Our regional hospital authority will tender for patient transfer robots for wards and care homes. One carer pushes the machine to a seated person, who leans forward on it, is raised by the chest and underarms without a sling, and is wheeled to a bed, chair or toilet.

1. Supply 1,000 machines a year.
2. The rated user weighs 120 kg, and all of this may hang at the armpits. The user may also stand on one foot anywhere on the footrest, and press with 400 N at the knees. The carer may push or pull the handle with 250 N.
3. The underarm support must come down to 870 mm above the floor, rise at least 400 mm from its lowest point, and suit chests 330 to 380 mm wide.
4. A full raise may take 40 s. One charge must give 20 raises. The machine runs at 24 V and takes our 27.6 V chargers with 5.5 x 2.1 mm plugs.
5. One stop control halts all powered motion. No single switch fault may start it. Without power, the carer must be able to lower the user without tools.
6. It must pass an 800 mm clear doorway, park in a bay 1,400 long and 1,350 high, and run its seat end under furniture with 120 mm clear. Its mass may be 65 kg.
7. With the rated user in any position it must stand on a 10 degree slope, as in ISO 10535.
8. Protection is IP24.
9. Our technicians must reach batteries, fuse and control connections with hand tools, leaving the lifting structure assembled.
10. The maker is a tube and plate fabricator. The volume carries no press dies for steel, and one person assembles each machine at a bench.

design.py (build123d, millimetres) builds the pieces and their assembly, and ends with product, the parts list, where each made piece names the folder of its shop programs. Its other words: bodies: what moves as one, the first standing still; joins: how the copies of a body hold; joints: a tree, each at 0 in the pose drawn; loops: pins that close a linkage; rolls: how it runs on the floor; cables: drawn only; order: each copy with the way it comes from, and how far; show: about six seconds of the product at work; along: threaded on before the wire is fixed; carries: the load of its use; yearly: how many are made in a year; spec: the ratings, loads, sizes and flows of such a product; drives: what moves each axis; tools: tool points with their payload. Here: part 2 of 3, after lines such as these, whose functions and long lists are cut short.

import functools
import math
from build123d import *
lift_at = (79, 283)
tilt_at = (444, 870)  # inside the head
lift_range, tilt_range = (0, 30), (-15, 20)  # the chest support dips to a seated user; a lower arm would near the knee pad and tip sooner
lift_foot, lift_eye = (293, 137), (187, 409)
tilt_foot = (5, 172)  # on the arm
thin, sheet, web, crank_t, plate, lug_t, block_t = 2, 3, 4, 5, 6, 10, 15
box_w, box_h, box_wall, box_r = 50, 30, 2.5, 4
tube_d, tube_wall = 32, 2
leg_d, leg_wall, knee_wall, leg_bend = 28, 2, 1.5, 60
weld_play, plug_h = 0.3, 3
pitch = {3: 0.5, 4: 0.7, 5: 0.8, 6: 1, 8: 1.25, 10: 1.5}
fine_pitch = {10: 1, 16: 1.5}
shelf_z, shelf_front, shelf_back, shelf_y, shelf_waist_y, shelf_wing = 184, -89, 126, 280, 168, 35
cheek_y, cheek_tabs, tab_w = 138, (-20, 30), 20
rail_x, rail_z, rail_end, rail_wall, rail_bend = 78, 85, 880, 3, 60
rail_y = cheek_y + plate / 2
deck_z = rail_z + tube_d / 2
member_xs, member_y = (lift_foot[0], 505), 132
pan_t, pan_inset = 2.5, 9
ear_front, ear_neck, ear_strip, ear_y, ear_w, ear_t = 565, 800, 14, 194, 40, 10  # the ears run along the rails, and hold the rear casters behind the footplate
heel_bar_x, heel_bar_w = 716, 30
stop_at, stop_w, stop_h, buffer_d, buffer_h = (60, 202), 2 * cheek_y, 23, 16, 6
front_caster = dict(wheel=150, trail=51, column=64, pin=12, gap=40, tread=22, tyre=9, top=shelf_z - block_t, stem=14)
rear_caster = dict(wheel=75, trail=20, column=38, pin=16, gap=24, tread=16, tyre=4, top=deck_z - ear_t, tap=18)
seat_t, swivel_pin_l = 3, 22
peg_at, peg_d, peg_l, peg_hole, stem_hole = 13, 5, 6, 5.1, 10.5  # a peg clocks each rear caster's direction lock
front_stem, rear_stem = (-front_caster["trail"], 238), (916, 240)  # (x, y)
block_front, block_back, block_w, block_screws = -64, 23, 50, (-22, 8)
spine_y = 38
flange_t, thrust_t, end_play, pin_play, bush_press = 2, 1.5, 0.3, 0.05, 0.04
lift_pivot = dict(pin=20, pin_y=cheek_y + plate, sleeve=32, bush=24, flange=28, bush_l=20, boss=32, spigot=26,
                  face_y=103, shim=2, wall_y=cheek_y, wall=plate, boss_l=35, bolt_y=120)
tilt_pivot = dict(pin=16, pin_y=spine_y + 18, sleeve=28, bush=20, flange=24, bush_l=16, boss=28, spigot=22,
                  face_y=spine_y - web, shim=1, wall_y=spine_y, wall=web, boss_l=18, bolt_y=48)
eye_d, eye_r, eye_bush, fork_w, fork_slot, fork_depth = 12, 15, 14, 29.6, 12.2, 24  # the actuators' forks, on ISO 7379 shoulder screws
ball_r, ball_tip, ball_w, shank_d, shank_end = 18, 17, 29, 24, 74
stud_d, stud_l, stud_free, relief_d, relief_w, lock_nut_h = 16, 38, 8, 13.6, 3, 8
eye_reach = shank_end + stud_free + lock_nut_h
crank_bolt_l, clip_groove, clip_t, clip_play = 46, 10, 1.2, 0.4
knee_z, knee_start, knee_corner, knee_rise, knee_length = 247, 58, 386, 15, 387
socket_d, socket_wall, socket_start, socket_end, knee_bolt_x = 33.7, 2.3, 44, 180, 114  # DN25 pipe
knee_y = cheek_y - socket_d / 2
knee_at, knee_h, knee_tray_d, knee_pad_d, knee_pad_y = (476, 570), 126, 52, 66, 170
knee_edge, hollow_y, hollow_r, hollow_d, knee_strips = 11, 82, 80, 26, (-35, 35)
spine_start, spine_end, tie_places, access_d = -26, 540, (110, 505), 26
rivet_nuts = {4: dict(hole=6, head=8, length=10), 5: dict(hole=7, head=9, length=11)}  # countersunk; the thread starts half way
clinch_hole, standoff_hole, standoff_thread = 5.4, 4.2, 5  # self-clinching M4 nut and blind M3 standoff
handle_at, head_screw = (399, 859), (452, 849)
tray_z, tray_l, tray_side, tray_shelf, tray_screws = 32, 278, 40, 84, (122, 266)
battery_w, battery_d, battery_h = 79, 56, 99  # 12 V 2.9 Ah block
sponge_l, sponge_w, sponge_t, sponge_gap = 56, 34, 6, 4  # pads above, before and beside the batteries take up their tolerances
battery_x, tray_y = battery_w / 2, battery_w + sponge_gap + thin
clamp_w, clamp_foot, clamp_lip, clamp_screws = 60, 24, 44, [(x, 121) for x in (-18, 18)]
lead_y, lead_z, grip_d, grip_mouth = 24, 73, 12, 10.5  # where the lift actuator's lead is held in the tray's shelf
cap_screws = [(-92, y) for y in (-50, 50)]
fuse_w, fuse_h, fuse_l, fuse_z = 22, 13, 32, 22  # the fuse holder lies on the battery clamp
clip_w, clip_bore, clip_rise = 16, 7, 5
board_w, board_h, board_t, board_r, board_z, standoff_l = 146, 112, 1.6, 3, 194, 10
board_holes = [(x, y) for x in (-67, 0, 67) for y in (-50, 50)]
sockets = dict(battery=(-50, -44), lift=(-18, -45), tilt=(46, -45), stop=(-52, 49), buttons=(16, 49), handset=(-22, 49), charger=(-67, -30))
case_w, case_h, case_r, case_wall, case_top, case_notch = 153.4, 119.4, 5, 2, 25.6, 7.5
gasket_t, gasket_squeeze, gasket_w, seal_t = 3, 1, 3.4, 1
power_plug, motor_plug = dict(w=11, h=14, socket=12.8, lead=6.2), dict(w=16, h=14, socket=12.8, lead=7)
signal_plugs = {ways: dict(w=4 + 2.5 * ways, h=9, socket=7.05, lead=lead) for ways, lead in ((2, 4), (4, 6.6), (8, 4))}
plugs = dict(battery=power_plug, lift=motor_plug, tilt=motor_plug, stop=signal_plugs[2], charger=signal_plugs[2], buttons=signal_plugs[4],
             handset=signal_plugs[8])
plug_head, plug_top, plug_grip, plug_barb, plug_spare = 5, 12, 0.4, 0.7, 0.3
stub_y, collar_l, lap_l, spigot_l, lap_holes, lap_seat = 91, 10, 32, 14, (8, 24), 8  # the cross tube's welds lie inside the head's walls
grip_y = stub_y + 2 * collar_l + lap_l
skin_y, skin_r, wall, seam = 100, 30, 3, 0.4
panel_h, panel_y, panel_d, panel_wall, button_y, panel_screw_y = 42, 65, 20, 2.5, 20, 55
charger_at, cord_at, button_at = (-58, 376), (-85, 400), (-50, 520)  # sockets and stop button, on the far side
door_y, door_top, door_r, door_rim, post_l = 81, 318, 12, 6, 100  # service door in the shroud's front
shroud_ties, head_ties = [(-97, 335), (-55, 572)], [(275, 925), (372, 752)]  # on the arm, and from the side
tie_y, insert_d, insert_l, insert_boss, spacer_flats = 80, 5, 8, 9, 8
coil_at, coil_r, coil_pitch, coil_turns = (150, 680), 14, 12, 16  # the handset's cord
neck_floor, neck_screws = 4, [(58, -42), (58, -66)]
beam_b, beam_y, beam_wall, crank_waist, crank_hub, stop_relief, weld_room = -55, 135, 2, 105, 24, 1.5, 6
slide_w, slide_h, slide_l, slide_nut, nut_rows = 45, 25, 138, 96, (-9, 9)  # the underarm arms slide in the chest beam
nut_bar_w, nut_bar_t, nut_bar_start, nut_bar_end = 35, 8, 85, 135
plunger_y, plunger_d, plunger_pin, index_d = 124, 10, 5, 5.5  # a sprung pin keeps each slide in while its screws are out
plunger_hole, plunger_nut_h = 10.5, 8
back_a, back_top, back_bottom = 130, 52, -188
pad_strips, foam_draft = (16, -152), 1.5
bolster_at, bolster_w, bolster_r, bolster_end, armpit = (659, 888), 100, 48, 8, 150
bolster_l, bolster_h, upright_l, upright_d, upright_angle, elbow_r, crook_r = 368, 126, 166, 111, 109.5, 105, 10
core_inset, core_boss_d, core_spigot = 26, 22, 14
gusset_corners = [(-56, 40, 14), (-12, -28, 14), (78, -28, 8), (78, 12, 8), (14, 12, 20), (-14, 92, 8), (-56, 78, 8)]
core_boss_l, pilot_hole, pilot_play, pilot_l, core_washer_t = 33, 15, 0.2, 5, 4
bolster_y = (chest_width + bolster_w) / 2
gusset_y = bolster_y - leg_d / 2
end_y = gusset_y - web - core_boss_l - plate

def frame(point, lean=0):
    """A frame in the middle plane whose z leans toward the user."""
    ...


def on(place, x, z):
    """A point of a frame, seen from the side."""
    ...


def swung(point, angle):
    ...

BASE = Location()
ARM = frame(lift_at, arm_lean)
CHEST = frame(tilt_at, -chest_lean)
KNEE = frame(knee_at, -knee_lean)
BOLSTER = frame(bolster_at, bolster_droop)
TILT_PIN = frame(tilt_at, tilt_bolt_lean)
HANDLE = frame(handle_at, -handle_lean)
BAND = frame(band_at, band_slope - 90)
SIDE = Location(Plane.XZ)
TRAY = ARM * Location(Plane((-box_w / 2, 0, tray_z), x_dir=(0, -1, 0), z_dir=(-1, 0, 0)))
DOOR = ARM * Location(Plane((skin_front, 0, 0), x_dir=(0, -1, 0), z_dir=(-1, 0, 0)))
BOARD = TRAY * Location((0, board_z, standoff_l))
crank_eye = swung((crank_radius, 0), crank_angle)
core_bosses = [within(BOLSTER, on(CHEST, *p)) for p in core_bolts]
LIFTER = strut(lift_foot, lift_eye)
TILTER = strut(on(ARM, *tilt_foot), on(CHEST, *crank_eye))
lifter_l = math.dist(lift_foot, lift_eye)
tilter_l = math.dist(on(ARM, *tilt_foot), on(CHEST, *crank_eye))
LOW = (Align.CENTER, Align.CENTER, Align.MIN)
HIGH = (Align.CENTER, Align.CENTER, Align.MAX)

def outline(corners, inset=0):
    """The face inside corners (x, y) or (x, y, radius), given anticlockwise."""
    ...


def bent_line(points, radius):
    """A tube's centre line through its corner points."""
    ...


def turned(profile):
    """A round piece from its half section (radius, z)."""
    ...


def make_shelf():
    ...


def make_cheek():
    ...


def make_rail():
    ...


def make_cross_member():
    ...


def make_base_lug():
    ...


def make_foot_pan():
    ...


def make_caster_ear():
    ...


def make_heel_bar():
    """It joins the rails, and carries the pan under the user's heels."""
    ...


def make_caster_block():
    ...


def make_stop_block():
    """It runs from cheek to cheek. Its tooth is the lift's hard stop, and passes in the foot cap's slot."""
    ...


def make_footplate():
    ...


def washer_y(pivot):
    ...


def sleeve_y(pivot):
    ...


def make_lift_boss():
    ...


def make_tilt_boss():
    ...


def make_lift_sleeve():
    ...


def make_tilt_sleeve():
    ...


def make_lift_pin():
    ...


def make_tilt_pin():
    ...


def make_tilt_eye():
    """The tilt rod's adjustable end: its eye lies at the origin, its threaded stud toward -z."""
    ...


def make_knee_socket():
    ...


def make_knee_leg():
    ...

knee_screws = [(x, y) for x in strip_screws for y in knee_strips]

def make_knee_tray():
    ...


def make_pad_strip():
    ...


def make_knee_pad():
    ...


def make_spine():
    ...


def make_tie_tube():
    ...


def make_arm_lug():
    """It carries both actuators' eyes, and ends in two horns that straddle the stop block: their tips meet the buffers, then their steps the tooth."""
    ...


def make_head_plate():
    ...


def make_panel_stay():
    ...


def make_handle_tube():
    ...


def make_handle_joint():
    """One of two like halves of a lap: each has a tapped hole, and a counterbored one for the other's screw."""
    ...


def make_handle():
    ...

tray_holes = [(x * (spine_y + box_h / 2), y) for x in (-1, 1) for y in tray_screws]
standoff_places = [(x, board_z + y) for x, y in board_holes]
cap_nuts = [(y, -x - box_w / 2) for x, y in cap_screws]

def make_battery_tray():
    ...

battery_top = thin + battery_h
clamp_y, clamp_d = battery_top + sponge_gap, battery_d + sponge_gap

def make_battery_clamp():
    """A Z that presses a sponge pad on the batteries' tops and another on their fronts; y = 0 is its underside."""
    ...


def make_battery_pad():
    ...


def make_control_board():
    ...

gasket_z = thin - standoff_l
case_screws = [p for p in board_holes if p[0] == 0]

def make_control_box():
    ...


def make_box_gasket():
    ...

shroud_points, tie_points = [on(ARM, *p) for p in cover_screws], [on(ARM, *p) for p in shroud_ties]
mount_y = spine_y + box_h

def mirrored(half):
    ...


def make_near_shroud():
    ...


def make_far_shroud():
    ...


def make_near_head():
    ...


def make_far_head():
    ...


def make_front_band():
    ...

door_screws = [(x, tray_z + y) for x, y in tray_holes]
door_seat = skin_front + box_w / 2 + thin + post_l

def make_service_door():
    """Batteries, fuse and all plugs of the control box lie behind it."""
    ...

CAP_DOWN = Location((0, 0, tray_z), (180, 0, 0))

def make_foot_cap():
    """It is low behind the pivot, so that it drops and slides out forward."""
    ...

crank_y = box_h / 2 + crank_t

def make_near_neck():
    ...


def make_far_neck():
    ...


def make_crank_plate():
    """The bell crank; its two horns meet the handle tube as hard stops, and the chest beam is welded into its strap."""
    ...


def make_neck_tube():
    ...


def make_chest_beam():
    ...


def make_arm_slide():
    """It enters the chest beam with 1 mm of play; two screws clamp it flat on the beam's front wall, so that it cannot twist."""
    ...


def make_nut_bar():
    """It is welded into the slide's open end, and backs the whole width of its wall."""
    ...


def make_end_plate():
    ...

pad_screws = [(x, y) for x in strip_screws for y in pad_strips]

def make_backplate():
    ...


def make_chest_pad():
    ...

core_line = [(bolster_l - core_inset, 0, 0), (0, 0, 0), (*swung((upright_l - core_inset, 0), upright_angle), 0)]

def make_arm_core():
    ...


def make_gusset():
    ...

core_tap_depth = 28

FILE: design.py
def core_boss_profile():
    """The pilot enters the end plate, and takes the user's weight in shear."""
    r, s, pilot, tip = core_boss_d / 2, core_spigot / 2, (pilot_hole - pilot_play) / 2, core_boss_l + pilot_l
    return [(0, 0.5 - web), (s - 0.5, 0.5 - web), (s, 1 - web), (s, 0), (r, 0), (r, core_boss_l), (pilot, core_boss_l), (pilot, tip - 0.5),
            (pilot - 0.5, tip), (0, tip)]


def make_core_boss():
    with BuildPart() as boss:
        add(turned(core_boss_profile()))
        with Locations((0, 0, core_boss_l + pilot_l)):
            Hole(10 / 2, core_tap_depth)
    return boss.part


@functools.cache
def bolster_form():
    h, d, turn = bolster_h / 2, upright_d / 2, math.radians(upright_angle)
    crook = ((d + h * math.cos(turn)) / math.sin(turn), h)
    ends = [swung((upright_l, way * d), upright_angle) for way in (-1, 1)]
    plan = outline([(bolster_l, -h), (bolster_l, h), (*crook, crook_r), *ends, (-crook[0], -h, elbow_r)])
    with BuildPart() as form:
        extrude(plan, amount=bolster_w / 2, taper=foam_draft)
        tips = [Vector(bolster_l, 0), Vector(*swung((upright_l, 0), upright_angle))]
        at_tip = lambda shape: any((shape.center() - tip).dot(tip.normalized()) > -3 for tip in tips)
        fillet([e for e in form.edges().group_by(Axis.Z)[-1] if not at_tip(e)], bolster_r)
        fillet([e for e in form.edges() if at_tip(e) and e.center().Z > 0.1], bolster_end)
        mirror(about=Plane.XY)
    return form.part


def core_room():
    """The welded core as the foam meets it; the tube's ends are plugged."""
    with BuildPart() as room:
        tips = [Vector(end) + Vector(end).normalized() * plug_h for end in core_line[::2]]
        with BuildSketch(Plane(tips[0], z_dir=(-1, 0, 0))):
            Circle(leg_d / 2)
        sweep(path=bent_line([tips[0], core_line[1], tips[1]], leg_bend))
        extrude(Pos(0, 0, leg_d / 2 - 0.5) * outline(gusset_corners), amount=web + 0.5)
        with Locations(*[(*p, leg_d / 2 + web) for p in core_bosses]):
            Cylinder(core_boss_d / 2, core_boss_l, align=LOW)
            Cylinder((pilot_hole - pilot_play) / 2, core_boss_l + pilot_l, align=LOW)
    return room.part


def bolster():
    with BuildPart() as foam:
        add(bolster_form())
        add(core_room(), mode=Mode.SUBTRACT)
    return foam.part


def make_far_bolster():
    return bolster()


def make_near_bolster():
    return mirrored(bolster())


# ---------------------------------------------------------------- bought units

lifter_rod_d, lifter_tube_d, lifter_tube_end, lifter_case, lifter_case_end = 30, 42, 226, 56, 152
motor_d, motor_at, motor_l, motor_y = 75, 69, 168, -14
tilter_d, tilter_start, tilter_end, tilter_nose_d, tilter_nose_end, tilter_rod_d = 60, 28, 350, 44, 404, 28
tilter_rod_l, tilter_tap = 140, 32
lift_release_at, tilt_release_at, release_l, release_w, release_stem = 192, 230, 50, 14, 16  # on the far side
LIFT_RELEASE = Location(Plane((0, lifter_tube_d / 2, lift_release_at), x_dir=(0, 0, 1), z_dir=(0, 1, 0)))
TILT_RELEASE = Location(Plane((0, tilter_d / 2 + 1, tilt_release_at), x_dir=(0, 0, 1), z_dir=(0, 1, 0)))


def clevis(length):
    """An actuator's end: its eye at the origin, its shank along +z."""
    with BuildPart() as end:
        with Locations((0, 0, -eye_r)):
            Cylinder(eye_r, length + eye_r, align=LOW)
        fillet(end.edges().sort_by(Axis.Z)[0], 7)
        Box(2 * eye_r, fork_w, 2 * (length + eye_r), mode=Mode.INTERSECT)
        Box(2 * eye_r, fork_slot, 2 * fork_depth, mode=Mode.SUBTRACT)
        Cylinder(eye_d / 2, 2 * eye_r, rotation=(90, 0, 0), mode=Mode.SUBTRACT)
    return end.part


def release_hook(play=0):
    """The flat end by which a release grip hangs in its actuator's brake lever."""
    with BuildPart() as hook:
        Box(5 + play, 3 + play, 4, align=HIGH)
        with Locations((0, 0, -3.5)):
            Box(12 + play, 3 + play, 2 + play)
    return hook.part


def make_lift_case():
    with BuildPart() as case:
        with BuildSketch(Plane.XY.offset(fork_depth)):  # worm housing
            with Locations((0, motor_y)):
                RectangleRounded(lifter_case, motor_d + 6, 8)
        extrude(amount=motor_d + 12)
        fillet(case.edges().group_by(Axis.Z)[0] + case.edges().group_by(Axis.Z)[-1], 4)
        with BuildSketch(Plane.XY.offset(motor_at)):
            RectangleRounded(lifter_case - 2, lifter_case - 4, 12)
        extrude(amount=lifter_case_end - motor_at)
        fillet(case.edges().group_by(Axis.Z)[-1], 4)
        with BuildSketch(Plane.XY.offset(lifter_case_end)):
            RectangleRounded(lifter_tube_d, lifter_tube_d, 14)
        extrude(amount=lifter_tube_end - lifter_case_end)
        fillet(case.edges().group_by(Axis.Z)[-1], 2)
        with Locations(Plane((0, motor_y, motor_at), z_dir=(-1, 0, 0))):  # motor can
            add(turned([(0, 0), (motor_d / 2 - 5, 0), (motor_d / 2 - 5, 30), (motor_d / 2, 30), (motor_d / 2, motor_l - 5), (motor_d / 2 - 4, motor_l - 1),
                        (0, motor_l)]))
        add(clevis(fork_depth + 2))
        with Locations((0, 0, lifter_tube_end)):
            Hole(lifter_rod_d / 2 + 0.1, 135)
        add(release_hook(0.2).moved(LIFT_RELEASE), mode=Mode.SUBTRACT)
    return case.part


def make_lift_rod():
    with BuildPart() as rod:
        add(clevis(fork_depth + 10), rotation=(180, 0, 0))
        with Locations((0, 0, -fork_depth - 10)):
            Cylinder(lifter_rod_d / 2, 160, align=HIGH)
    return rod.part


def make_tilt_case():
    r, nose = tilter_d / 2, tilter_nose_d / 2
    with BuildPart() as case:
        add(turned([(0, tilter_start), (r - 2, tilter_start), (r, tilter_start + 2), (r, tilter_end), (nose, tilter_end + 14),
                    (nose, tilter_nose_end - 2), (nose - 2, tilter_nose_end), (0, tilter_nose_end)]))
        add(clevis(tilter_start + 2))
        with Locations(TILT_RELEASE):  # seat of the release grip
            Cylinder(release_w / 2, 2, align=HIGH)
        add(release_hook(0.2).moved(TILT_RELEASE), mode=Mode.SUBTRACT)
        with Locations((0, 0, tilter_nose_end)):
            Hole(tilter_rod_d / 2 + 0.1, tilter_rod_l)
    return case.part


def make_tilt_rod():
    with BuildPart() as rod:
        Cylinder(tilter_rod_d / 2, tilter_rod_l, align=HIGH)
        Hole(stud_d / 2, tilter_tap)
    return rod.part


def make_release():
    """An actuator's emergency grip, whose stem stands on z = 0: while it is pulled, the load sinks against a centrifugal brake."""
    with BuildPart() as grip:
        with BuildSketch(Plane.XY.offset(release_stem)):
            SlotOverall(release_l, release_w)
        extrude(amount=10)
        fillet(grip.edges().filter_by(Plane.XY), 3)
        Cylinder(release_w / 2 - 3, release_stem, align=LOW)
        add(release_hook())
    return grip.part


def make_front_stem():
    with BuildPart() as stem:
        Cylinder(10 / 2, front_caster["stem"], align=LOW)
        with BuildSketch():
            RegularPolygon(front_caster["column"] / 4 + 3, 6)
        extrude(amount=-seat_t)
        Cylinder(front_caster["pin"] / 2, swivel_pin_l, align=HIGH)
    return stem.part


def make_rear_stem():
    """A bolt-hole fitting, with the peg that keeps its direction lock from turning."""
    with BuildPart() as stem:
        Cylinder(peg_at + peg_d - 1, seat_t, align=HIGH)
        Cylinder(rear_caster["pin"] / 2, swivel_pin_l, align=HIGH)
        with Locations((-peg_at, 0)):
            Cylinder(peg_d / 2, peg_l, align=LOW)
        chamfer(stem.edges().sort_by(Axis.Z)[-1], 0.5)
        Hole(10 / 2, rear_caster["tap"])
    return stem.part


def make_caster_body(caster, tabs):
    """The swivelling body between the twin wheels, with its brake levers; z = 0 is the stem's seat."""
    r, column, trail, half = caster["wheel"] / 2, caster["column"] / 2, caster["trail"], caster["gap"] / 2 - 1
    axle = r - caster["top"]
    with BuildPart() as body:
        with Locations((0, 0, -3.1)):
            Cylinder(column, -axle - 3.1, align=HIGH)
        fillet(body.edges().sort_by(Axis.Z)[-1], 2)
        with Locations(*[Plane((trail, way * half, axle), z_dir=(0, way, 0)) for way in (-1, 1)]):
            Cylinder(r + 1.5, column, align=LOW, mode=Mode.SUBTRACT)
        with BuildSketch(Plane.XZ):
            with Locations((trail, axle)):
                Circle(r - 4)
            with Locations((r - 3 - column, axle)):
                Circle(r - 3)
            for tab in tabs:
                add(Pos(trail, axle) * outline(tab))
        extrude(amount=half, both=True)
        with Locations((trail, 0, axle)):
            Cylinder(5.1, 2 * column, rotation=(90, 0, 0), mode=Mode.SUBTRACT)
        Cylinder(caster["pin"] / 2 + 0.1, swivel_pin_l + 0.1, align=HIGH, mode=Mode.SUBTRACT)
    return body.part


front_levers = [[(37, 50), (43, 50), (39, 82, 1.5), (34, 82, 1.5)], [(60, 8), (86, 12, 1.5), (86, 17, 1.5), (60, 16)]]
rear_levers = [[(-20, -28), (-20, 18), (-63, 21, 2), (-52, -6, 25)]]


def make_caster_wheel(caster):
    r, inner = caster["wheel"] / 2 - caster["tyre"], caster["gap"] / 2
    outer = inner + caster["tread"]
    half = [(5, inner - 0.8), (12, inner - 0.8), (12, inner), (r, inner), (r, outer), (r - 2, outer + 1), (0.42 * r, outer + 1), (0.3 * r, outer + 3.5),
            (0, outer + 5)]
    with BuildPart() as wheel:
        add(turned([(x, -z) for x, z in half[::-1]] + half))
    return wheel.part


def make_caster_tyre(caster):
    r, half = caster["wheel"] / 2, caster["tread"] / 2
    inner, edge = r - caster["tyre"], caster["tyre"] * 0.7
    with BuildPart() as tyre:
        revolve(Plane.XZ * outline([(inner, -half), (r, -half, edge), (r, half, edge), (inner, half)]), Axis.Z)
    return tyre.part


terminal_x, terminal_y, terminal_h = 30, 14, 6
terminal_at = battery_x + terminal_x


def make_battery():
    with BuildPart() as battery:
        Box(battery_w, battery_d, battery_h, align=LOW)
        fillet(battery.edges(), 3)
        with Locations(*[(terminal_x, y, battery_h) for y in (-terminal_y, terminal_y)]):  # 4.8 mm tabs
            Box(4.8, 0.8, terminal_h, align=LOW)
    return battery.part


def make_battery_fuse():
    """A holder whose cap looks toward +z; y = 0 is its self-adhesive base."""
    with BuildPart() as holder:
        with BuildSketch():
            with Locations((0, fuse_h / 2)):
                RectangleRounded(fuse_w, fuse_h, 2)
        extrude(amount=fuse_l / 2)
        with BuildSketch(Plane.XY.offset(fuse_l / 2)):
            with Locations((0, fuse_h / 2)):
                RectangleRounded(fuse_w - 2, fuse_h - 2, 2)
        extrude(amount=fuse_l / 2)
        fillet(holder.edges().group_by(Axis.Z)[-1], 1.5)
    return holder.part


def make_lead_clip():
    """Its self-adhesive base lies on z = 0, and the lead runs along y."""
    with BuildPart() as clip:
        Box(clip_w, clip_w, 1.2, align=LOW)
        with BuildSketch(Plane.XZ):
            with Locations((0, clip_rise)):
                Circle(clip_bore / 2 + 1.2)
                Circle(clip_bore / 2, mode=Mode.SUBTRACT)
                Rectangle(2.5, clip_bore, align=(Align.CENTER, Align.MIN), mode=Mode.SUBTRACT)
        extrude(amount=4, both=True)
    return clip.part


stop_depth, button_depth, jack_depth = 34, 24, 13
switch_stub, jack_stub, cord_stub, back_plug_l = 10, 6.5, 9, 12  # the keyed sockets on their backs
cord_socket_depth, cord_nose, cord_plug_end = 14, (4, 13), 44


def make_plug(size):
    """An overmoulded keyed plug: its nose meets the socket, its body seals the window in the box, on which z = 0 lies."""
    with BuildPart() as plug:
        with BuildSketch():
            RectangleRounded(size["w"] + plug_grip, size["h"] + plug_grip, 2 + plug_grip / 2)
        extrude(amount=board_t + size["socket"] + plug_spare - case_top)
        with BuildSketch():
            RectangleRounded(size["w"] + 3, size["h"] + 3, 3)
        extrude(amount=plug_head)
        fillet(plug.edges().group_by(Axis.Z)[-1], 1.2)
        with BuildSketch(Plane.XY.offset(-case_wall - 0.2)):  # barb behind the wall
            RectangleRounded(size["w"] + 2 * plug_barb, size["h"] + 2 * plug_barb, 2 + plug_barb)
        extrude(amount=-1.5, taper=20)
        Cone(size["lead"] / 2 + 2, size["lead"] / 2 + 1.2, plug_top, align=LOW)
        Hole(size["lead"] / 2)
    return plug.part


def make_back_plug(stub):
    """It is pushed onto the back of a switch or socket, which lies at z = 0. Its key and contacts are left out"""
    r = stub / 2
    with BuildPart() as plug:
        add(turned([(2, -back_plug_l), (3.2, -back_plug_l), (r + 1.5, -7), (r + 1.5, 3.5), (r - 0.1, 3.5), (r - 0.1, 0), (2, 0)]))
    return plug.part


def make_lead_grip():
    """A grommet moulded on the lead; z = 0 is the shelf's underside."""
    bore, groove = motor_plug["lead"] / 2, grip_d / 2
    with BuildPart() as grip:
        add(turned([(bore, -8), (bore + 1.2, -8), (groove, -2.5), (groove + 2, -2.5), (groove + 2, 0), (groove, 0), (groove, thin), (groove + 2, thin),
                    (groove + 2, thin + 2.5), (bore, thin + 2.5)]))
    return grip.part


def make_stop_button():
    with BuildPart() as button:
        add(turned([(0, -stop_depth), (switch_stub / 2, -stop_depth), (switch_stub / 2, -28), (7.5, -28), (7.5, -14), (8, -14), (8, 0), (11, 0), (11, 4),
                    (7, 5), (7, 11), (20, 13), (20, 18), (14, 22), (0, 23)]))
    return button.part


def make_push_button():
    with BuildPart() as button:
        add(turned([(0, -button_depth), (switch_stub / 2, -button_depth), (switch_stub / 2, -12), (6, -12), (6, 0), (8.5, 0), (8, 2), (6, 2), (6, 4),
                    (0, 4.5)]))
    return button.part


def make_charge_socket():
    with BuildPart() as socket:
        add(turned([(0, -jack_depth), (jack_stub / 2, -jack_depth), (jack_stub / 2, -8), (4, -8), (4, 0), (5, 0), (5, 2), (2.85, 2), (2.85, -7), (0, -7)]))
    return socket.part


def make_cord_socket():  # M12 A-coded, IEC 61076-2-101
    with BuildPart() as socket:
        add(turned([(0, -cord_socket_depth), (cord_stub / 2, -cord_socket_depth), (cord_stub / 2, -10), (6, -10), (6, cord_nose[1]), (0, cord_nose[1])]))
        with BuildSketch():
            RegularPolygon(15 / 2, 6, major_radius=False)
        extrude(amount=cord_nose[0])
    return socket.part


def make_cord_plug():
    mouth, floor = cord_nose[0] + 1, cord_nose[1]
    with BuildPart() as plug:
        add(turned([(0, floor), (6, floor), (6, mouth), (7.4, mouth), (7.4, 19), (6.5, 19), (6.5, 32), (3.5, cord_plug_end), (0, cord_plug_end)]))
    return plug.part


handset_l, handset_w, handset_t, handset_drop, handset_y = 125, 46, 22, 26, 156  # behind the head


def make_handset():
    """It hangs from a clip round the handle, whose axis is z."""
    with BuildPart() as handset:
        with BuildSketch():
            with Locations((0, -handset_drop - handset_l / 2)):
                RectangleRounded(handset_w, handset_l, 14)
        extrude(amount=handset_t / 2, both=True)
        fillet(handset.edges().filter_by(Plane.XY), 5)
        with Locations(*[(0, -handset_drop - y, -handset_t / 2) for y in (48, 78)]):  # stand and sit keys
            Cylinder(11, 1.5, align=HIGH)
        with Locations(*[(x, -handset_drop - 22, -handset_t / 2) for x in (-10, 0, 10)]):  # charge lamps
            Cylinder(2.5, 1, align=HIGH)
        with BuildSketch():
            Circle(tube_d / 2 + 2.5)
            Rectangle(14, handset_drop + 4, align=(Align.CENTER, Align.MAX))
            Circle(tube_d / 2, mode=Mode.SUBTRACT)
            Rectangle(tube_d - 1.2, tube_d, align=(Align.CENTER, Align.MIN), mode=Mode.SUBTRACT)
        extrude(amount=6, both=True)
    return handset.part


def make_buffer():
    with BuildPart() as buffer:
        add(turned([(0, -6), (3, -6), (3, 0), (buffer_d / 2, 0), (buffer_d / 2, buffer_h - 1), (buffer_d / 2 - 1, buffer_h), (0, buffer_h)]))
    return buffer.part


def make_tube_plug(d, tube_wall):
    """Its three thin ribs are drawn larger than the bore, and bend in it."""
    rib, shank = d / 2 - tube_wall + 0.25, d / 2 - tube_wall - 1.5
    ribs = [corner for z in (-12, -8, -4) for corner in ((shank, z), (rib, z + 0.4), (rib, z + 0.8), (shank, z + 0.8))]
    with BuildPart() as plug:
        add(turned([(0, plug_h - 1.5), (shank - 1.2, plug_h - 1.5), (shank - 1.2, -12), *ribs, (shank, 0), (d / 2 - 0.2, 0), (d / 2 - 1.5, plug_h),
                    (0, plug_h)]))
    return plug.part


def make_flanged_bush(pivot):
    bore, body, flange = pivot["pin"] / 2, (pivot["bush"] + bush_press) / 2, pivot["flange"] / 2
    low = flange_t - pivot["bush_l"]
    with BuildPart() as bush:
        add(turned([(bore, low), (body - 0.4, low), (body, low + 0.4), (body, 0), (flange, 0), (flange, flange_t), (bore + 0.4, flange_t),
                    (bore, flange_t - 0.4)]))
    return bush.part


def make_ring(bore, outside, thickness):
    with BuildPart() as ring:
        Cylinder(outside / 2, thickness, align=LOW)
        Hole(bore / 2)
    return ring.part


def make_screw(d, length, head_d, head_h, key, dome=0):
    with BuildPart() as screw:
        Cylinder(head_d / 2, head_h, align=LOW)
        chamfer(screw.edges().sort_by(Axis.Z)[-1], dome or 0.1 * d)
        Cylinder(d / 2, length, align=HIGH)
        with BuildSketch(Plane.XY.offset(head_h)):
            RegularPolygon(key / 2, 6, major_radius=False)
        extrude(amount=-0.55 * head_h, mode=Mode.SUBTRACT)
    return screw.part


def cap_screw(d, length):  # ISO 4762
    return make_screw(d, length, *{4: (7, 4, 3), 6: (10, 6, 5), 8: (13, 8, 6)}[d])


def button_screw(d, length):  # ISO 7380
    return make_screw(d, length, *{3: (5.7, 1.65, 2, 1.2), 4: (7.6, 2.2, 2.5, 1.7), 5: (9.5, 2.75, 3, 2.2), 6: (10.5, 3.3, 4, 2.5),
                                   8: (14, 4.4, 5, 3.4), 10: (17.5, 5.5, 6, 4.2)}[d])


def make_countersunk_screw(length):  # ISO 10642 M6
    with BuildPart() as screw:
        add(turned([(0, -length), (3, -length), (3, -3.72), (6.72, 0), (0, 0)]))
        with BuildSketch():
            RegularPolygon(2, 6, major_radius=False)
        extrude(amount=-2.4, mode=Mode.SUBTRACT)
    return screw.part


shoulder_thread = 16


def make_shoulder_screw(length):  # ISO 7379, 12 mm shoulder
    with BuildPart() as screw:
        add(make_screw(eye_d - pin_play, length, 18, 9, 6))
        Cylinder(10 / 2, length + shoulder_thread, align=HIGH)
    return screw.part


clip_at = 2 * crank_y + clip_play


def make_crank_bolt():  # ISO 2341 head, groove for DIN 6799; short enough to lie inside the neck covers
    r, groove, far = (eye_d - pin_play) / 2, clip_groove / 2, clip_at + clip_t + 0.05
    with BuildPart() as bolt:
        add(turned([(0, -crank_bolt_l), (r - 1, -crank_bolt_l), (r, 1 - crank_bolt_l), (r, -far), (groove, -far), (groove, -clip_at), (r, -clip_at), (r, 0),
                    (10, 0), (10, 3), (9, 4), (0, 4)]))
    return bolt.part


def make_e_clip():  # DIN 6799, without the reliefs between its three lobes
    with BuildPart() as clip:
        with BuildSketch():
            Circle(clip_groove)
            Circle(clip_groove / 2, mode=Mode.SUBTRACT)
            Rectangle(0.85 * clip_groove, clip_groove, align=(Align.CENTER, Align.MAX), mode=Mode.SUBTRACT)
        extrude(amount=clip_t)
    return clip.part


plunger_thread = plunger_nut_h + sheet + beam_wall


def make_index_plunger():
    """Its hexagon bears on z = 0, and its sprung pin points to -z."""
    r, pin, tip = plunger_d / 2, plunger_pin / 2, plunger_thread + plunger_pin
    with BuildPart() as plunger:
        add(turned([(0, -tip), (pin - 0.8, -tip), (pin, 0.8 - tip), (pin, 0.2 - plunger_thread), (r, 0.2 - plunger_thread), (r, 6), (7, 6), (7, 14),
                    (10.5, 17), (10.5, 20), (8, 22), (0, 22)]))
        with BuildSketch():
            RegularPolygon(12 / 2, 6, major_radius=False)
        extrude(amount=5)
    return plunger.part


def make_nut(d, flats, height):
    with BuildPart() as nut:
        with BuildSketch():
            RegularPolygon(flats / 2, 6, major_radius=False)
            Circle(d / 2, mode=Mode.SUBTRACT)
        extrude(amount=height)
    return nut.part


def make_locknut(d, flats, height, top):  # ISO 7040
    with BuildPart() as nut:
        add(make_nut(d, flats, height))
        add(turned([(d / 2, height), (0.47 * flats, height), (0.4 * flats, top), (d / 2, top)]))
    return nut.part


def make_clinch_nut():
    with BuildPart() as nut:
        add(turned([(2, -0.9), (clinch_hole / 2, -0.9), (clinch_hole / 2, 0), (3.95, 0), (3.95, 2), (2, 2)]))
    return nut.part


def make_rivet_nut(size):  # without the bulge that setting raises behind the wall
    hole, head, length = (rivet_nuts[size][key] for key in ("hole", "head", "length"))
    with BuildPart() as nut:
        add(turned([(size / 2, -length), (hole / 2, -length), (hole / 2, (hole - head) / 2), (head / 2, 0), (hole / 2 - 0.6, 0),
                    (hole / 2 - 0.6, -length / 2), (size / 2, -length / 2)]))
    return nut.part


def make_insert():  # without its knurls
    with BuildPart() as insert:
        Cylinder(insert_d / 2, insert_l, align=HIGH)
        Hole(4 / 2)
    return insert.part


def make_standoff():  # without the hexagon head and groove that clinch it in the sheet
    with BuildPart() as standoff:
        Cylinder(standoff_hole / 2, standoff_l, align=LOW)
        with Locations((0, 0, standoff_l)):
            Hole(3 / 2, standoff_thread)
    return standoff.part


post_stud, spacer_tap = 14, 12


def make_spacer(size, length, stud):
    """A hexagon that stands on z = 0, with a stud below and a tapped hole above."""
    with BuildPart() as spacer:
        with BuildSketch():
            RegularPolygon(spacer_flats / 2, 6, major_radius=False)
        extrude(amount=length)
        Cylinder(size / 2, stud, align=HIGH)
        with Locations((0, 0, length)):
            Hole(size / 2, spacer_tap)
    return spacer.part


# ---------------------------------------------------------------- places

WAYS = (-1, 1)


def facing(place, point, z_dir, x_dir=None):
    return place * Location(Plane(point, x_dir=x_dir, z_dir=z_dir))


def flat_at(place, y):
    """A piece drawn from the side, whose z = 0 face lies at y and whose thickness runs toward -y."""
    return place * Location((0, y, 0)) * SIDE


def pair(place, inner, thickness):
    return [flat_at(place, -inner), flat_at(place, inner + thickness)]


def outward(place, point, y, way=1):
    """Both sides of a round piece whose z points away from the middle, or toward it."""
    return [facing(place, (point[0], s * y, point[1]), (0, s * way, 0), (1, 0, 0)) for s in WAYS]


def across(place, point, y, way=1):
    return facing(place, (point[0], y, point[1]), (0, way, 0), (1, 0, 0))


def toward_user(place, x):
    """A piece drawn as the user sees it."""
    return facing(place, (x, 0, 0), (1, 0, 0), (0, 1, 0))


FLIP = Location((0, 0, 0), (180, 0, 0))
FRONT_CASTERS = [Location((front_stem[0], s * front_stem[1], front_caster["top"])) for s in WAYS]
REAR_CASTERS = [Location((rear_stem[0], s * rear_stem[1], rear_caster["top"])) for s in WAYS]
CLAMP = TRAY * Location((0, clamp_y, thin))
KNEE_PAD = toward_user(KNEE, knee_tray_d)
CHEST_PAD = toward_user(CHEST, back_a + sheet)
PANEL = BAND * Location((0, 0, -panel_d))
EYES = [(BASE, lift_foot), (BASE, lift_eye), (ARM, tilt_foot)]
FAR_WALL = lambda point: across(ARM, point, skin_y)
PLUG = lambda name: BOARD * Location((*sockets[name], case_top))
BUTTONS = [PANEL * Location((0, s * button_y, 0)) for s in WAYS]
FUSE = CLAMP * Location((0, thin, fuse_z))
CLIPS = [facing(ARM, (-10, spine_y, 360), (0, -1, 0), (1, 0, 0)), facing(ARM, (-box_w / 2, spine_y + box_h / 2, 440), (-1, 0, 0), (0, -1, 0))]
TIES = [across(BASE, point, -tie_y) for point in tie_points + head_ties]
SLIDES = [facing(CHEST, (back_a + sheet + beam_wall + slide_h / 2, s * end_y, beam_b), (0, -s, 0), (0, 0, -s)) for s in WAYS]
PLUNGERS = [facing(CHEST, (back_a, s * plunger_y, beam_b), (-1, 0, 0), (0, 0, 1)) for s in WAYS]
ROD_EYE = TILTER * Location((0, 0, tilter_l))


def axle(place, caster, y=0):
    return across(place, (caster["trail"], caster["wheel"] / 2 - caster["top"]), y)


def tyres(places, caster):
    return [axle(place, caster, s * (caster["gap"] + caster["tread"]) / 2) for place in places for s in WAYS]


def lap_places():
    """The four handle joints: two in the cross tube, then two in the handle. Each one's flat looks along its +x."""
    return ([facing(HANDLE, (0, s * stub_y, 0), (0, s, 0), (0, 0, 1)) for s in WAYS]
            + [facing(HANDLE, (0, s * grip_y, 0), (0, -s, 0), (0, 0, -1)) for s in WAYS])


if __name__ == "__main__":
    cheek, rail, member, ear, block = make_cheek(), make_rail(), make_cross_member(), make_caster_ear(), make_caster_block()
    lift_boss, tilt_boss, socket, leg, strip = make_lift_boss(), make_tilt_boss(), make_knee_socket(), make_knee_leg(), make_pad_strip()

    spine, tie, head_plate, stay, joint = make_spine(), make_tie_tube(), make_head_plate(), make_panel_stay(), make_handle_joint()
    crank, end_plate, core, gusset, core_boss = make_crank_plate(), make_end_plate(), make_arm_core(), make_gusset(), make_core_boss()
    front_stem_part, front_body, front_wheel, front_tyre = (make_front_stem(), make_caster_body(front_caster, front_levers),
                                                            make_caster_wheel(front_caster), make_caster_tyre(front_caster))
    rear_stem_part, rear_body, rear_wheel, rear_tyre = (make_rear_stem(), make_caster_body(rear_caster, rear_levers),
                                                        make_caster_wheel(rear_caster), make_caster_tyre(rear_caster))
    lift_bush, tilt_bush, eye_bush_part = make_flanged_bush(lift_pivot), make_flanged_bush(tilt_pivot), make_ring(eye_d, eye_bush + bush_press, lug_t)
    lift_washer, tilt_washer = make_ring(20.2, 32, thrust_t), make_ring(16.2, 26, thrust_t)
    lift_shim, tilt_shim = make_ring(20.1, 28, lift_pivot["shim"]), make_ring(16.1, 22, tilt_pivot["shim"])
    battery, push_button, buffer = make_battery(), make_push_button(), make_buffer()
    rail_plug, socket_plug, core_plug = make_tube_plug(tube_d, rail_wall), make_tube_plug(socket_d, socket_wall), make_tube_plug(leg_d, leg_wall)
    eye_bolt, eye_nut, eye_washer = make_shoulder_screw(30), make_locknut(10, 16, 8.4, 11.4), make_ring(10.5, 20, 2)
    m4x8, m4_button, m6_button = cap_screw(4, 8), button_screw(4, 8), button_screw(6, 10)
    m6_nut, m8_nut = make_locknut(6, 10, 5.2, 7), make_locknut(8, 13, 6.8, 9.2)
    block_screw, pin_bolt, knee_bolt = make_countersunk_screw(20), cap_screw(6, 40), cap_screw(8, 45)
    lap_screw, core_screw, door_screw, board_screw = cap_screw(6, 20), button_screw(10, 25), button_screw(5, 12), button_screw(3, 5)
    slide, nut_bar, width_screw = make_arm_slide(), make_nut_bar(), button_screw(8, 16)
    plunger, plunger_nut = make_index_plunger(), make_nut(plunger_d, 17, plunger_nut_h)
    door_post, head_post, caster_screw = make_spacer(5, post_l, post_stud), make_spacer(4, box_h, insert_l), button_screw(10, 25)
    cover_tie, insert, tie_screw = make_spacer(4, 2 * tie_y, insert_l), make_insert(), cap_screw(4, 12)
    switch_plug, lead_clip, core_washer = make_back_plug(switch_stub), make_lead_clip(), make_ring(10.5, 25, core_washer_t)
    clinch_nut, standoff, button_nut, battery_pad = make_clinch_nut(), make_standoff(), make_nut(12, 18, 6), make_battery_pad()
    shroud_nut, tray_nut, shroud_screw = make_rivet_nut(4), make_rivet_nut(5), cap_screw(4, 16)
    box_screw, box_seal, motor_plug_part, twin_plug = button_screw(3, 8), make_ring(3, 6, seal_t), make_plug(motor_plug), make_plug(signal_plugs[2])
    assembly = Compound(children=[
        Location((0, 0, shelf_z)) * make_shelf(),  # Shelf-1
        *[place * cheek for place in pair(BASE, cheek_y, plate)],  # Cheek
        *[place * lift_boss for place in outward(BASE, lift_at, cheek_y, -1)],  # Lift boss
        *[facing(BASE, (socket_start, s * knee_y, knee_z), (1, 0, 0), (0, 0, 1)) * socket for s in WAYS],  # Knee socket
        *[Location((0, s * rail_y, 0)) * rail for s in WAYS],  # Rail
        *[across(BASE, (x, deck_z - box_h / 2), 0, -1) * member for x in member_xs],  # Cross member
        flat_at(frame(lift_foot), lug_t / 2) * make_base_lug(),  # Base lug-1
        Location((0, 0, deck_z)) * make_foot_pan(),  # Foot pan-1
        *[place * ear for place in (Location((0, 0, deck_z)) * FLIP, Location((0, 0, deck_z - ear_t)))],  # Caster ear
        across(BASE, (heel_bar_x, deck_z - ear_t / 2), 0) * make_heel_bar(),  # Heel bar-1
        toward_user(frame(stop_at), -block_t / 2) * make_stop_block(),  # Stop block-1
        *[facing(frame(stop_at), (s * block_t / 2, 0, 0), (s, 0, 0)) * buffer for s in WAYS],  # Buffer
        *[Location((0, s * front_stem[1], front_caster["top"])) * block for s in WAYS],  # Caster block
        *[Location((x, s * front_stem[1], shelf_z + plate - 0.08)) * block_screw for s in WAYS for x in block_screws],  # Block screw
        *[facing(BASE, (rail_end, s * rail_y, rail_z), (1, 0, 0)) * rail_plug for s in WAYS],  # Rail plug
        Location((0, 0, deck_z + pan_t)) * make_footplate(),  # Footplate-1
        *[place * front_stem_part for place in FRONT_CASTERS],  # Front stem
        *[place * front_body for place in FRONT_CASTERS],  # Front swivel
        *[axle(place, front_caster) * front_wheel for place in FRONT_CASTERS],  # Front wheel
        *[place * front_tyre for place in tyres(FRONT_CASTERS, front_caster)],  # Front tyre
        *[place * rear_stem_part for place in REAR_CASTERS],  # Rear stem
        *[place * Location((0, 0, ear_t)) * caster_screw for place in REAR_CASTERS],  # Caster screw
        *[place * rear_body for place in REAR_CASTERS],  # Rear swivel
        *[axle(place, rear_caster) * rear_wheel for place in REAR_CASTERS],  # Rear wheel
        *[place * rear_tyre for place in tyres(REAR_CASTERS, rear_caster)],  # Rear tyre
        *[Location((0, s * knee_y, 0)) * leg for s in WAYS],  # Knee leg
        KNEE_PAD * FLIP * make_knee_tray(),  # Knee tray-1
        *[facing(BASE, (socket_start, s * knee_y, knee_z), (-1, 0, 0)) * socket_plug for s in WAYS],  # Socket plug
        KNEE_PAD * make_knee_pad(),  # Knee pad-1
        *[KNEE_PAD * Location((0, y, 0)) * strip for y in knee_strips],  # Pad strip
        *[KNEE_PAD * Location((x, y, -thin)) * FLIP * m6_button for x, y in knee_screws],  # Pad screw
        *[Location((knee_bolt_x, s * knee_y, knee_z + socket_d / 2)) * knee_bolt for s in WAYS],  # Knee bolt
        *[Location((knee_bolt_x, s * knee_y, knee_z - socket_d / 2)) * FLIP * m8_nut for s in WAYS],  # Knee nut
        across(BASE, lift_at, 0) * make_lift_pin(),  # Lift pin-1
        *[facing(frame(lift_at), (lift_pivot["boss"] / 2, s * lift_pivot["bolt_y"], 0), (1, 0, 0)) * pin_bolt for s in WAYS],  # Pin bolt
        *[facing(frame(lift_at), (-lift_pivot["boss"] / 2, s * lift_pivot["bolt_y"], 0), (-1, 0, 0)) * m6_nut for s in WAYS],  # Pin nut
        *[place * lift_washer for place in outward(BASE, lift_at, washer_y(lift_pivot))],  # Lift washer
        *[place * lift_shim for place in outward(BASE, lift_at, lift_pivot["face_y"], -1)],  # Lift shim
        *[ARM * Location((0, s * (spine_y + box_h / 2), 0)) * spine for s in WAYS],  # Spine
        *[place * shroud_nut for point in shroud_points for place in outward(BASE, point, mount_y)],  # Shroud nut
        *[TRAY * Location((x, y, 0)) * tray_nut for x, y in tray_holes],  # Tray nut
        across(ARM, (0, 0), 0) * make_lift_sleeve(),  # Lift sleeve-1
        *[place * lift_bush for place in outward(BASE, lift_at, sleeve_y(lift_pivot))],  # Lift bush
        *[across(ARM, (0, z), -spine_y) * tie for z in tie_places],  # Tie tube
        flat_at(ARM, lug_t / 2) * make_arm_lug(),  # Arm lug-1
        *[place * head_plate for place in pair(BASE, spine_y - web, web)],  # Head plate
        *[place * tilt_boss for place in outward(TILT_PIN, (0, 0), spine_y)],  # Tilt boss
        *[place * head_post for place in outward(BASE, head_screw, spine_y)],  # Head post
        across(HANDLE, (0, 0), -stub_y) * make_handle_tube(),  # Handle tube-1
        *[place * joint for place in lap_places()],  # Handle joint
        HANDLE * make_handle(),  # Handle-1
        *[facing(place, (-lap_seat, 0, collar_l + lap_holes[1]), (-1, 0, 0)) * lap_screw for place in lap_places()],  # Handle screw
        *[facing(PANEL, (0, s * spine_y, -panel_wall), (0, 0, -1), (0, s, 0)) * stay for s in WAYS],  # Panel stay
        TRAY * make_battery_tray(),  # Battery tray-1
        *[TRAY * Location((x, y, thin)) * door_post for x, y in tray_holes],  # Door post
        *[TRAY * Location((x, y, 0)) * FLIP * clinch_nut for x, y in clamp_screws],  # Clinch nut
        *[facing(TRAY, (x, thin, z), (0, 1, 0)) * clinch_nut for x, z in cap_nuts],  # Clinch nut
        *[PANEL * Location((0, s * panel_screw_y, -panel_wall - thin)) * FLIP * clinch_nut for s in WAYS],  # Clinch nut
        *[TRAY * Location((x, y, 0)) * standoff for x, y in standoff_places],  # Standoff
        *[facing(TRAY, (s * battery_x, thin, thin + battery_d / 2), (0, 1, 0), (s, 0, 0)) * battery for s in WAYS],  # Battery
        CLAMP * make_battery_clamp(),  # Battery clamp-1
        facing(CLAMP, (0, 0, battery_d / 2), (0, -1, 0), (1, 0, 0)) * battery_pad,  # Battery pad-1
        CLAMP * Location((0, sponge_w / 2 + 2 - clamp_lip, clamp_d)) * FLIP * battery_pad,  # Battery pad-2
        *[facing(TRAY, (s * (tray_y - thin), battery_top / 2, tray_side - sponge_w / 2 - 1), (-s, 0, 0), (0, 1, 0)) * battery_pad for s in WAYS],  # Battery pad
        FUSE * make_battery_fuse(),  # Battery fuse-1
        facing(TRAY, (-lead_y, 0, lead_z), (0, 1, 0)) * make_lead_grip(),  # Lead grip-1
        *[place * lead_clip for place in CLIPS],  # Lead clip
        *[TRAY * Location((x, y, 2 * thin)) * m4_button for x, y in clamp_screws],  # Clamp screw
        BOARD * make_control_board(),  # Control board-1
        *[BOARD * Location((x, y, board_t)) * board_screw for x, y in board_holes if x],  # Board screw
        BOARD * Location((0, 0, gasket_z)) * make_box_gasket(),  # Box gasket-1
        BOARD * make_control_box(),  # Control box-1
        *[BOARD * Location((x, y, board_t + case_wall)) * box_seal for x, y in case_screws],  # Box seal
        *[BOARD * Location((x, y, board_t + case_wall + 0.8 * seal_t)) * box_screw for x, y in case_screws],  # Box screw
        PLUG("battery") * make_plug(power_plug),  # Battery plug-1
        *[PLUG(name) * motor_plug_part for name in ("lift", "tilt")],  # Motor plug
        *[PLUG(name) * twin_plug for name in ("stop", "charger")],  # Twin plug
        PLUG("buttons") * make_plug(plugs["buttons"]),  # Button plug-1
        PLUG("handset") * make_plug(plugs["handset"]),  # Handset plug-1
        ARM * make_foot_cap(),  # Foot cap-1
        SIDE * make_near_shroud(),  # Near shroud-1
        SIDE * make_far_shroud(),  # Far shroud-1
        SIDE * make_near_head(),  # Near head-1
        SIDE * make_far_head(),  # Far head-1
        BAND * make_front_band(),  # Front band-1
        DOOR * make_service_door(),  # Service door-1
        *[DOOR * Location((x, y, door_seat + wall)) * door_screw for x, y in door_screws],  # Door screw
        *[place * insert for place in TIES],  # Tie insert
        *[place * cover_tie for place in TIES],  # Cover tie
        *[place * Location((0, 0, 2 * tie_y + wall)) * tie_screw for place in TIES],  # Tie screw
        *[ARM * CAP_DOWN * Location((x, y, wall)) * m4x8 for x, y in cap_screws],  # Cover screw
        *[place * shroud_screw for point in shroud_points for place in outward(BASE, point, mount_y + wall)],  # Shroud screw
        *[place * m4x8 for place in outward(BASE, head_screw, mount_y + wall)],  # Cover screw
        *[place * m4x8 for point in neck_screws for place in outward(CHEST, point, crank_y + neck_floor)],  # Cover screw
        *[PANEL * Location((0, s * panel_screw_y, 0)) * m4_button for s in WAYS],  # Band screw
        FAR_WALL(button_at) * make_stop_button(),  # Stop button-1
        FAR_WALL(button_at) * Location((0, 0, -wall)) * FLIP * make_nut(16, 24, 8),  # Stop nut-1
        *[place * push_button for place in BUTTONS],  # Push button
        *[place * Location((0, 0, -panel_wall)) * FLIP * button_nut for place in BUTTONS],  # Button nut
        *[place * Location((0, 0, -button_depth)) * switch_plug for place in BUTTONS],  # Switch plug
        FAR_WALL(button_at) * Location((0, 0, -stop_depth)) * switch_plug,  # Switch plug-3
        FAR_WALL(charger_at) * Location((0, 0, -jack_depth)) * make_back_plug(jack_stub),  # Jack plug-1
        FAR_WALL(cord_at) * Location((0, 0, -cord_socket_depth)) * make_back_plug(cord_stub),  # Inner cord plug-1
        FAR_WALL(charger_at) * make_charge_socket(),  # Charge socket-1
        FAR_WALL(charger_at) * Location((0, 0, -wall)) * FLIP * make_nut(8, 13, 4),  # Socket nut-1
        FAR_WALL(cord_at) * make_cord_socket(),  # Cord socket-1
        FAR_WALL(cord_at) * Location((0, 0, -wall)) * FLIP * button_nut,  # Cord nut-1
        FAR_WALL(cord_at) * make_cord_plug(),  # Cord plug-1
        flat_at(frame(handle_at), handset_y) * make_handset(),  # Handset-1
        LIFTER * make_lift_case(),  # Lift actuator-1
        LIFTER * Location((0, 0, lifter_l)) * make_lift_rod(),  # Lift rod-1
        LIFTER * LIFT_RELEASE * make_release(),  # Lift release-1
        TILTER * make_tilt_case(),  # Tilt actuator-1
        TILTER * TILT_RELEASE * make_release(),  # Tilt release-1
        ROD_EYE * Location((0, 0, -eye_reach)) * make_tilt_rod(),  # Tilt rod-1
        ROD_EYE * Location((0, 0, -eye_reach)) * make_nut(stud_d, 24, lock_nut_h),  # Rod nut-1
        ROD_EYE * make_tilt_eye(),  # Tilt eye-1
        *[across(place, point, -lug_t / 2) * eye_bush_part for place, point in EYES],  # Eye bush
        *[place * eye_bush_part for place in outward(ROD_EYE, (0, 0), ball_w / 2, -1)],  # Eye bush
        *[across(place, point, -fork_w / 2, -1) * eye_bolt for place, point in EYES],  # Eye bolt
        across(CHEST, crank_eye, -crank_y, -1) * make_crank_bolt(),  # Crank bolt-1
        across(CHEST, crank_eye, clip_at - crank_y) * make_e_clip(),  # Crank clip-1
        *[across(place, point, 30 - fork_w / 2) * eye_washer for place, point in EYES],  # Eye washer
        *[across(place, point, 32 - fork_w / 2) * eye_nut for place, point in EYES],  # Eye nut
        across(TILT_PIN, (0, 0), 0) * make_tilt_pin(),  # Tilt pin-1
        *[facing(TILT_PIN, (tilt_pivot["boss"] / 2, s * tilt_pivot["bolt_y"], 0), (1, 0, 0)) * pin_bolt for s in WAYS],  # Pin bolt
        *[facing(TILT_PIN, (-tilt_pivot["boss"] / 2, s * tilt_pivot["bolt_y"], 0), (-1, 0, 0)) * m6_nut for s in WAYS],  # Pin nut
        *[place * tilt_washer for place in outward(BASE, tilt_at, washer_y(tilt_pivot))],  # Tilt washer
        *[place * tilt_shim for place in outward(BASE, tilt_at, tilt_pivot["face_y"], -1)],  # Tilt shim
        across(CHEST, (0, 0), 0) * make_tilt_sleeve(),  # Tilt sleeve-1
        *[place * tilt_bush for place in outward(BASE, tilt_at, sleeve_y(tilt_pivot))],  # Tilt bush
        *[place * crank for place in pair(CHEST, box_h / 2, crank_t)],  # Crank plate
        facing(CHEST, (0, 0, beam_b), (1, 0, 0), (0, 0, 1)) * make_neck_tube(),  # Neck tube-1
        facing(CHEST, (back_a + sheet + box_h / 2, 0, beam_b), (0, 1, 0), (0, 0, 1)) * make_chest_beam(),  # Chest beam-1
        *[place * slide for place in SLIDES],  # Arm slide
        *[place * Location((0, beam_wall + (nut_bar_t - slide_h) / 2, 0)) * nut_bar for place in SLIDES],  # Nut bar
        *[facing(CHEST, (back_a, s * (end_y - slide_nut), beam_b + row), (-1, 0, 0)) * width_screw for s in WAYS for row in nut_rows],  # Width screw
        *[place * plunger_nut for place in PLUNGERS],  # Plunger nut
        *[place * Location((0, 0, plunger_nut_h)) * plunger for place in PLUNGERS],  # Index plunger
        *[place * end_plate for place in pair(CHEST, end_y, plate)],  # End plate
        toward_user(CHEST, back_a) * make_backplate(),  # Backplate-1
        flat_at(CHEST, 0) * make_near_neck(),  # Near neck-1
        flat_at(CHEST, 0) * make_far_neck(),  # Far neck-1
        CHEST_PAD * make_chest_pad(),  # Chest pad-1
        *[CHEST_PAD * Location((0, y, 0)) * strip for y in pad_strips],  # Pad strip
        *[CHEST_PAD * Location((x, y, -sheet)) * FLIP * m6_button for x, y in pad_screws],  # Pad screw
        *[flat_at(BOLSTER, s * bolster_y) * core for s in WAYS],  # Arm core
        *[facing(flat_at(BOLSTER, s * bolster_y), end, end) * core_plug for s in WAYS for end in core_line[::2]],  # Core plug
        *[place * gusset for place in pair(BOLSTER, gusset_y - web, web)],  # Gusset
        *[outward(BOLSTER, point, gusset_y - web, -1)[k] * core_boss for k in (0, 1) for point in core_bosses],  # Core boss
        *[outward(BOLSTER, point, end_y, -1)[k] * core_washer for k in (0, 1) for point in core_bosses],  # Core washer
        *[outward(BOLSTER, point, end_y - core_washer_t, -1)[k] * core_screw for k in (0, 1) for point in core_bosses],  # Core screw
        flat_at(BOLSTER, -bolster_y) * make_near_bolster(),  # Near bolster-1
        flat_at(BOLSTER, bolster_y) * make_far_bolster(),  # Far bolster-1
    ])


# ---------------------------------------------------------------- product

FRAME, WHITE, BLUE, GREY, ZINC = "#dadbdd paint", "#e2e3e5 plastic", "#b7cfe6 plastic", "#8d8f93 plastic", "zinc steel"
CORD = "#b9babd plastic"
S235, S355 = "mild steel S235", "structural steel S355"


def made(material, finish, *names, **more):
    return {name: {"folder": name.lower().replace(" ", "_"), "material": material, "finish": finish, **more} for name in names}


def bought(what, finish, material, grams, **more):
    return {"bought": what, "finish": finish, "material": material, "grams": grams, **more}


def thread(male, d, start, end, fine=None):
    return {"male": male, "d": d, "pitch": fine or pitch[d], "from": [0, 0, start], "to": [0, 0, end]}


def copies(name, count, first=1):
    return [f"{name}-{k}" for k in range(first, first + count)]


def point(place, x, y, z):
    return [round(v, 2) for v in (place * Location((x, y, z))).position]


def way(place, x, y, z):
    return [round(v, 5) for v in (place * Location((x, y, z))).position - place.position]


def put(names, source=None, travel=60):
    step = {"put": [names] if isinstance(names, str) else names}
    return {**step, "from": list(source), "travel": travel} if source else step


def both(name, travel=60, first=1, inward=False):
    """A pair that comes from the two sides, or from the middle."""
    return [put(f"{name}-{first + k}", (0, -s if inward else s, 0), travel) for k, s in enumerate(WAYS)]


def group(name, *steps):
    return {"group": name, "steps": list(steps)}


def shroud_on(name, side):
    """A shroud half comes down behind its cheek, and then inward."""
    return {"put": [name], "path": [[0, 35 * side, 0], way(ARM, 0, 0, 34), [0, 120 * side, 0]]}


def caster_parts(end, k):
    return [f"{end} stem-{k}", f"{end} swivel-{k}", f"{end} wheel-{k}", *copies(f"{end} tyre", 2, 2 * k - 1)]


def run(place, *stations, body="arm"):
    """A stretch of cable through stations (point, heading) of one frame."""
    return [[body, point(place, *at), way(place, *Vector(heading).normalized())] for at, heading in stations]


def cable(d, finish, *runs):
    return {"d": d, "finish": finish, "through": [station for stretch in runs for station in stretch]}


def plugged(name, x=0):
    """A lead runs from its socket's pins through the plug that is moulded on it."""
    return run(PLUG(name), ((x, 0, board_t - case_top), UP), ((x, 0, plug_top), UP))


def terminal(side, row, heading):
    return run(TRAY, ((side * terminal_at, battery_top + terminal_h, thin + battery_d / 2 + row * terminal_y), heading))


def behind(place, depth):
    """A lead ends in the plug on the back of a switch or socket."""
    return run(place, ((0, 0, -depth - back_plug_l), UP), ((0, 0, -depth), UP))


def clipped(k, aside=0):
    return run(CLIPS[k], ((0, 0, clip_rise - aside), FAR))


def coiled_cord():
    turns = [(k, math.radians(90 * k)) for k in range(4 * coil_turns + 1)]
    return run(frame(coil_at), *[((coil_pitch * k / 4, handset_y + coil_r * math.cos(a), -coil_r * math.sin(a)),
                                  (coil_pitch / math.tau / coil_r, -math.sin(a), -math.cos(a))) for k, a in turns])


UP, DOWN, NEAR, FAR, FRONT, BACK = (0, 0, 1), (0, 0, -1), (0, -1, 0), (0, 1, 0), (-1, 0, 0), (1, 0, 0)
ARM_UP, ARM_DOWN, ARM_FRONT, ARM_BACK = (way(ARM, *v) for v in (UP, DOWN, FRONT, BACK))
TO_USER, FROM_USER, PANEL_OUT, PANEL_IN = way(CHEST, *BACK), way(CHEST, *FRONT), way(BAND, *UP), way(BAND, *DOWN)
FRONT_UNIT = "twin-wheel medical caster 150 mm, M10 stem, total lock, 120 kg"
REAR_UNIT = "twin-wheel medical caster 75 mm, M10 bolt hole with peg, brake, sprung direction lock with one position, 120 kg"
# Both actuators are 21 % efficient: motor 0.75, gear and brake 0.5, screw 0.55. Their rods are captive, and their brakes hold both ways:
# 250 N on the handle pulls on the lift rod with 2100 N at most, and the empty arm is drawn back from its dead centre
SAFEGUARDS = ("two-way wrap-spring brake, captive nut and safety nut, anti-trap switch at 300 N pull, emergency release with descent brake, "
              "10k potentiometer, limit switches, IP54")
LIFT_UNIT = f"right-angle linear actuator 24 V 8 A, 10000 N push, 4000 N pull, 4 mm/s, stroke 68, closed 292, worm gear, {SAFEGUARDS}"
TILT_UNIT = f"in-line linear actuator 24 V 5 A, 10000 N push, 4000 N pull, 2.5 mm/s, stroke 46, closed 411, tapped rod, planetary gear, {SAFEGUARDS}"
CASTERS = [(end, k, place, caster) for end, places, caster in (("Front", FRONT_CASTERS, front_caster), ("Rear", REAR_CASTERS, rear_caster))
           for k, place in enumerate(places, 1)]
PLUGS = ["Battery plug-1", *copies("Motor plug", 2), *copies("Twin plug", 2), "Button plug-1", "Handset plug-1"]
BACK_PLUGS = {"Switch plug-1": "Push button-1", "Switch plug-2": "Push button-2", "Switch plug-3": "Stop button-1", "Jack plug-1": "Charge socket-1",
              "Inner cord plug-1": "Cord socket-1"}
payload = 120
weight = round(payload * 9.81)


def stroke(start, pivot, end, angles):
    """What an actuator's length changes by as its moving eye swings through a range."""
    arm = (end[0] - pivot[0], end[1] - pivot[1])
    low, high = (math.dist(start, [p + v for p, v in zip(pivot, swung(arm, a))]) - math.dist(start, end) for a in angles)
    return [math.floor(10 * low) / 10, math.ceil(10 * high) / 10]


lift_stroke = stroke(lift_foot, lift_at, lift_eye, lift_range)
tilt_stroke = stroke(on(ARM, *tilt_foot), tilt_at, on(CHEST, *crank_eye), tilt_range)

product = {
    "name": "Patient transfer lifting robot",
    "yearly": 1000,
    "pieces": {
        **made(S355, FRAME, "Shelf", "Cheek", "Lift boss", "Rail", "Cross member", "Base lug", "Caster ear", "Foot pan", "Spine", "Lift sleeve", "Tie tube",
               "Arm lug", "Head plate", "Tilt boss", "Tilt sleeve", "Crank plate", "Neck tube", "Chest beam", "End plate", "Backplate", "Stop block",
               "Heel bar", "Arm slide", "Nut bar"),
        **made(S235, FRAME, "Knee socket", "Handle tube", "Handle joint", "Handle", "Panel stay"),
        **made(S235, "#c4c5c7 paint", "Knee leg", "Knee tray"),
        **made("aluminium 6061-T6", "#5c5d60 paint", "Caster block"),
        **made(S235, ZINC, "Pad strip", "Arm core", "Core boss"),
        **made(S355, ZINC, "Gusset"),
        **made("aluminium 5052-H32", "aluminium", "Battery tray", "Battery clamp"),
        **made("alloy steel 42CrMo4", ZINC, "Lift pin", "Tilt pin"),
        **made("steel C45", ZINC, "Tilt eye"),
        **made("ABS", WHITE, "Near shroud", "Far shroud", "Service door"),
        **made("ABS", BLUE, "Near head", "Far head", "Foot cap", "Footplate"),
        **made("ABS", GREY, "Front band"),
        **made("ABS", "#636468 plastic", "Near neck", "Far neck"),
        **made("foam", "#bcbdbf plastic", "Knee pad"),  # integral-skin polyurethane
        **made("foam", "#a2a3a6 plastic", "Chest pad"),
        **made("foam", "#b2b3b5 plastic", "Near bolster", "Far bolster"),
        **made("FR4", "green", "Control board"),
        **made("ABS V0", GREY, "Control box"),
        **made("foam", "black rubber", "Box gasket", "Battery pad"),  # closed-cell EPDM sponge, drawn free and squeezed by a third
        "Lift actuator": bought(LIFT_UNIT, "#d3d4d6 plastic", "PA6-GF30", 2200),
        "Lift rod": bought(LIFT_UNIT, "#cfd0d2 paint", "stainless steel 304", 400),
        "Tilt actuator": bought(TILT_UNIT, "#8a8b8e paint", "aluminium 6063-T6", 2600),
        "Tilt rod": bought(TILT_UNIT, "stainless steel", "stainless steel 304", 350, threads=[thread(False, stud_d, 0, -tilter_tap, fine_pitch[stud_d])]),
        # The release grips are drawn without their travel
        "Lift release": bought(LIFT_UNIT, "red plastic", "PA6", 10),
        "Tilt release": bought(TILT_UNIT, "red plastic", "PA6", 10),
        # A caster's twin wheels turn apart and its brake pedals move; here the twins are one piece and the pedals one with the swivel
        "Front stem": bought(FRONT_UNIT, ZINC, S235, 60, threads=[thread(True, 10, 0, front_caster["stem"])]),
        "Front swivel": bought(FRONT_UNIT, "#cfd0d2 plastic", "PA6", 420),
        "Front wheel": bought(FRONT_UNIT, WHITE, "PA6", 380),
        "Front tyre": bought(FRONT_UNIT, "#707174 plastic", "TPU", 90),
        "Rear stem": bought(REAR_UNIT, ZINC, S235, 35, threads=[thread(False, 10, 0, -rear_caster["tap"])]),
        "Rear swivel": bought(REAR_UNIT, GREY, "PA6", 110),
        "Rear wheel": bought(REAR_UNIT, WHITE, "PA6", 110),
        "Rear tyre": bought(REAR_UNIT, "#707174 plastic", "TPU", 18),
        "Battery": bought("sealed lead battery 12 V 2.9 Ah, 79 x 56 x 99", "black plastic", "ABS", 1150),
        "Battery fuse": bought("sealed in-line holder with a mini blade fuse 32 V 15 A, self-adhesive", "black plastic", "PA6", 12),
        # Plungers, switches and handset are one piece each, without their travel
        "Index plunger": bought("index plunger M10x1, sprung 5 mm pin, pull knob", "#636468 plastic", "stainless steel 303", 20,
                                threads=[thread(True, plunger_d, 0, 0.2 - plunger_thread, fine_pitch[plunger_d])]),
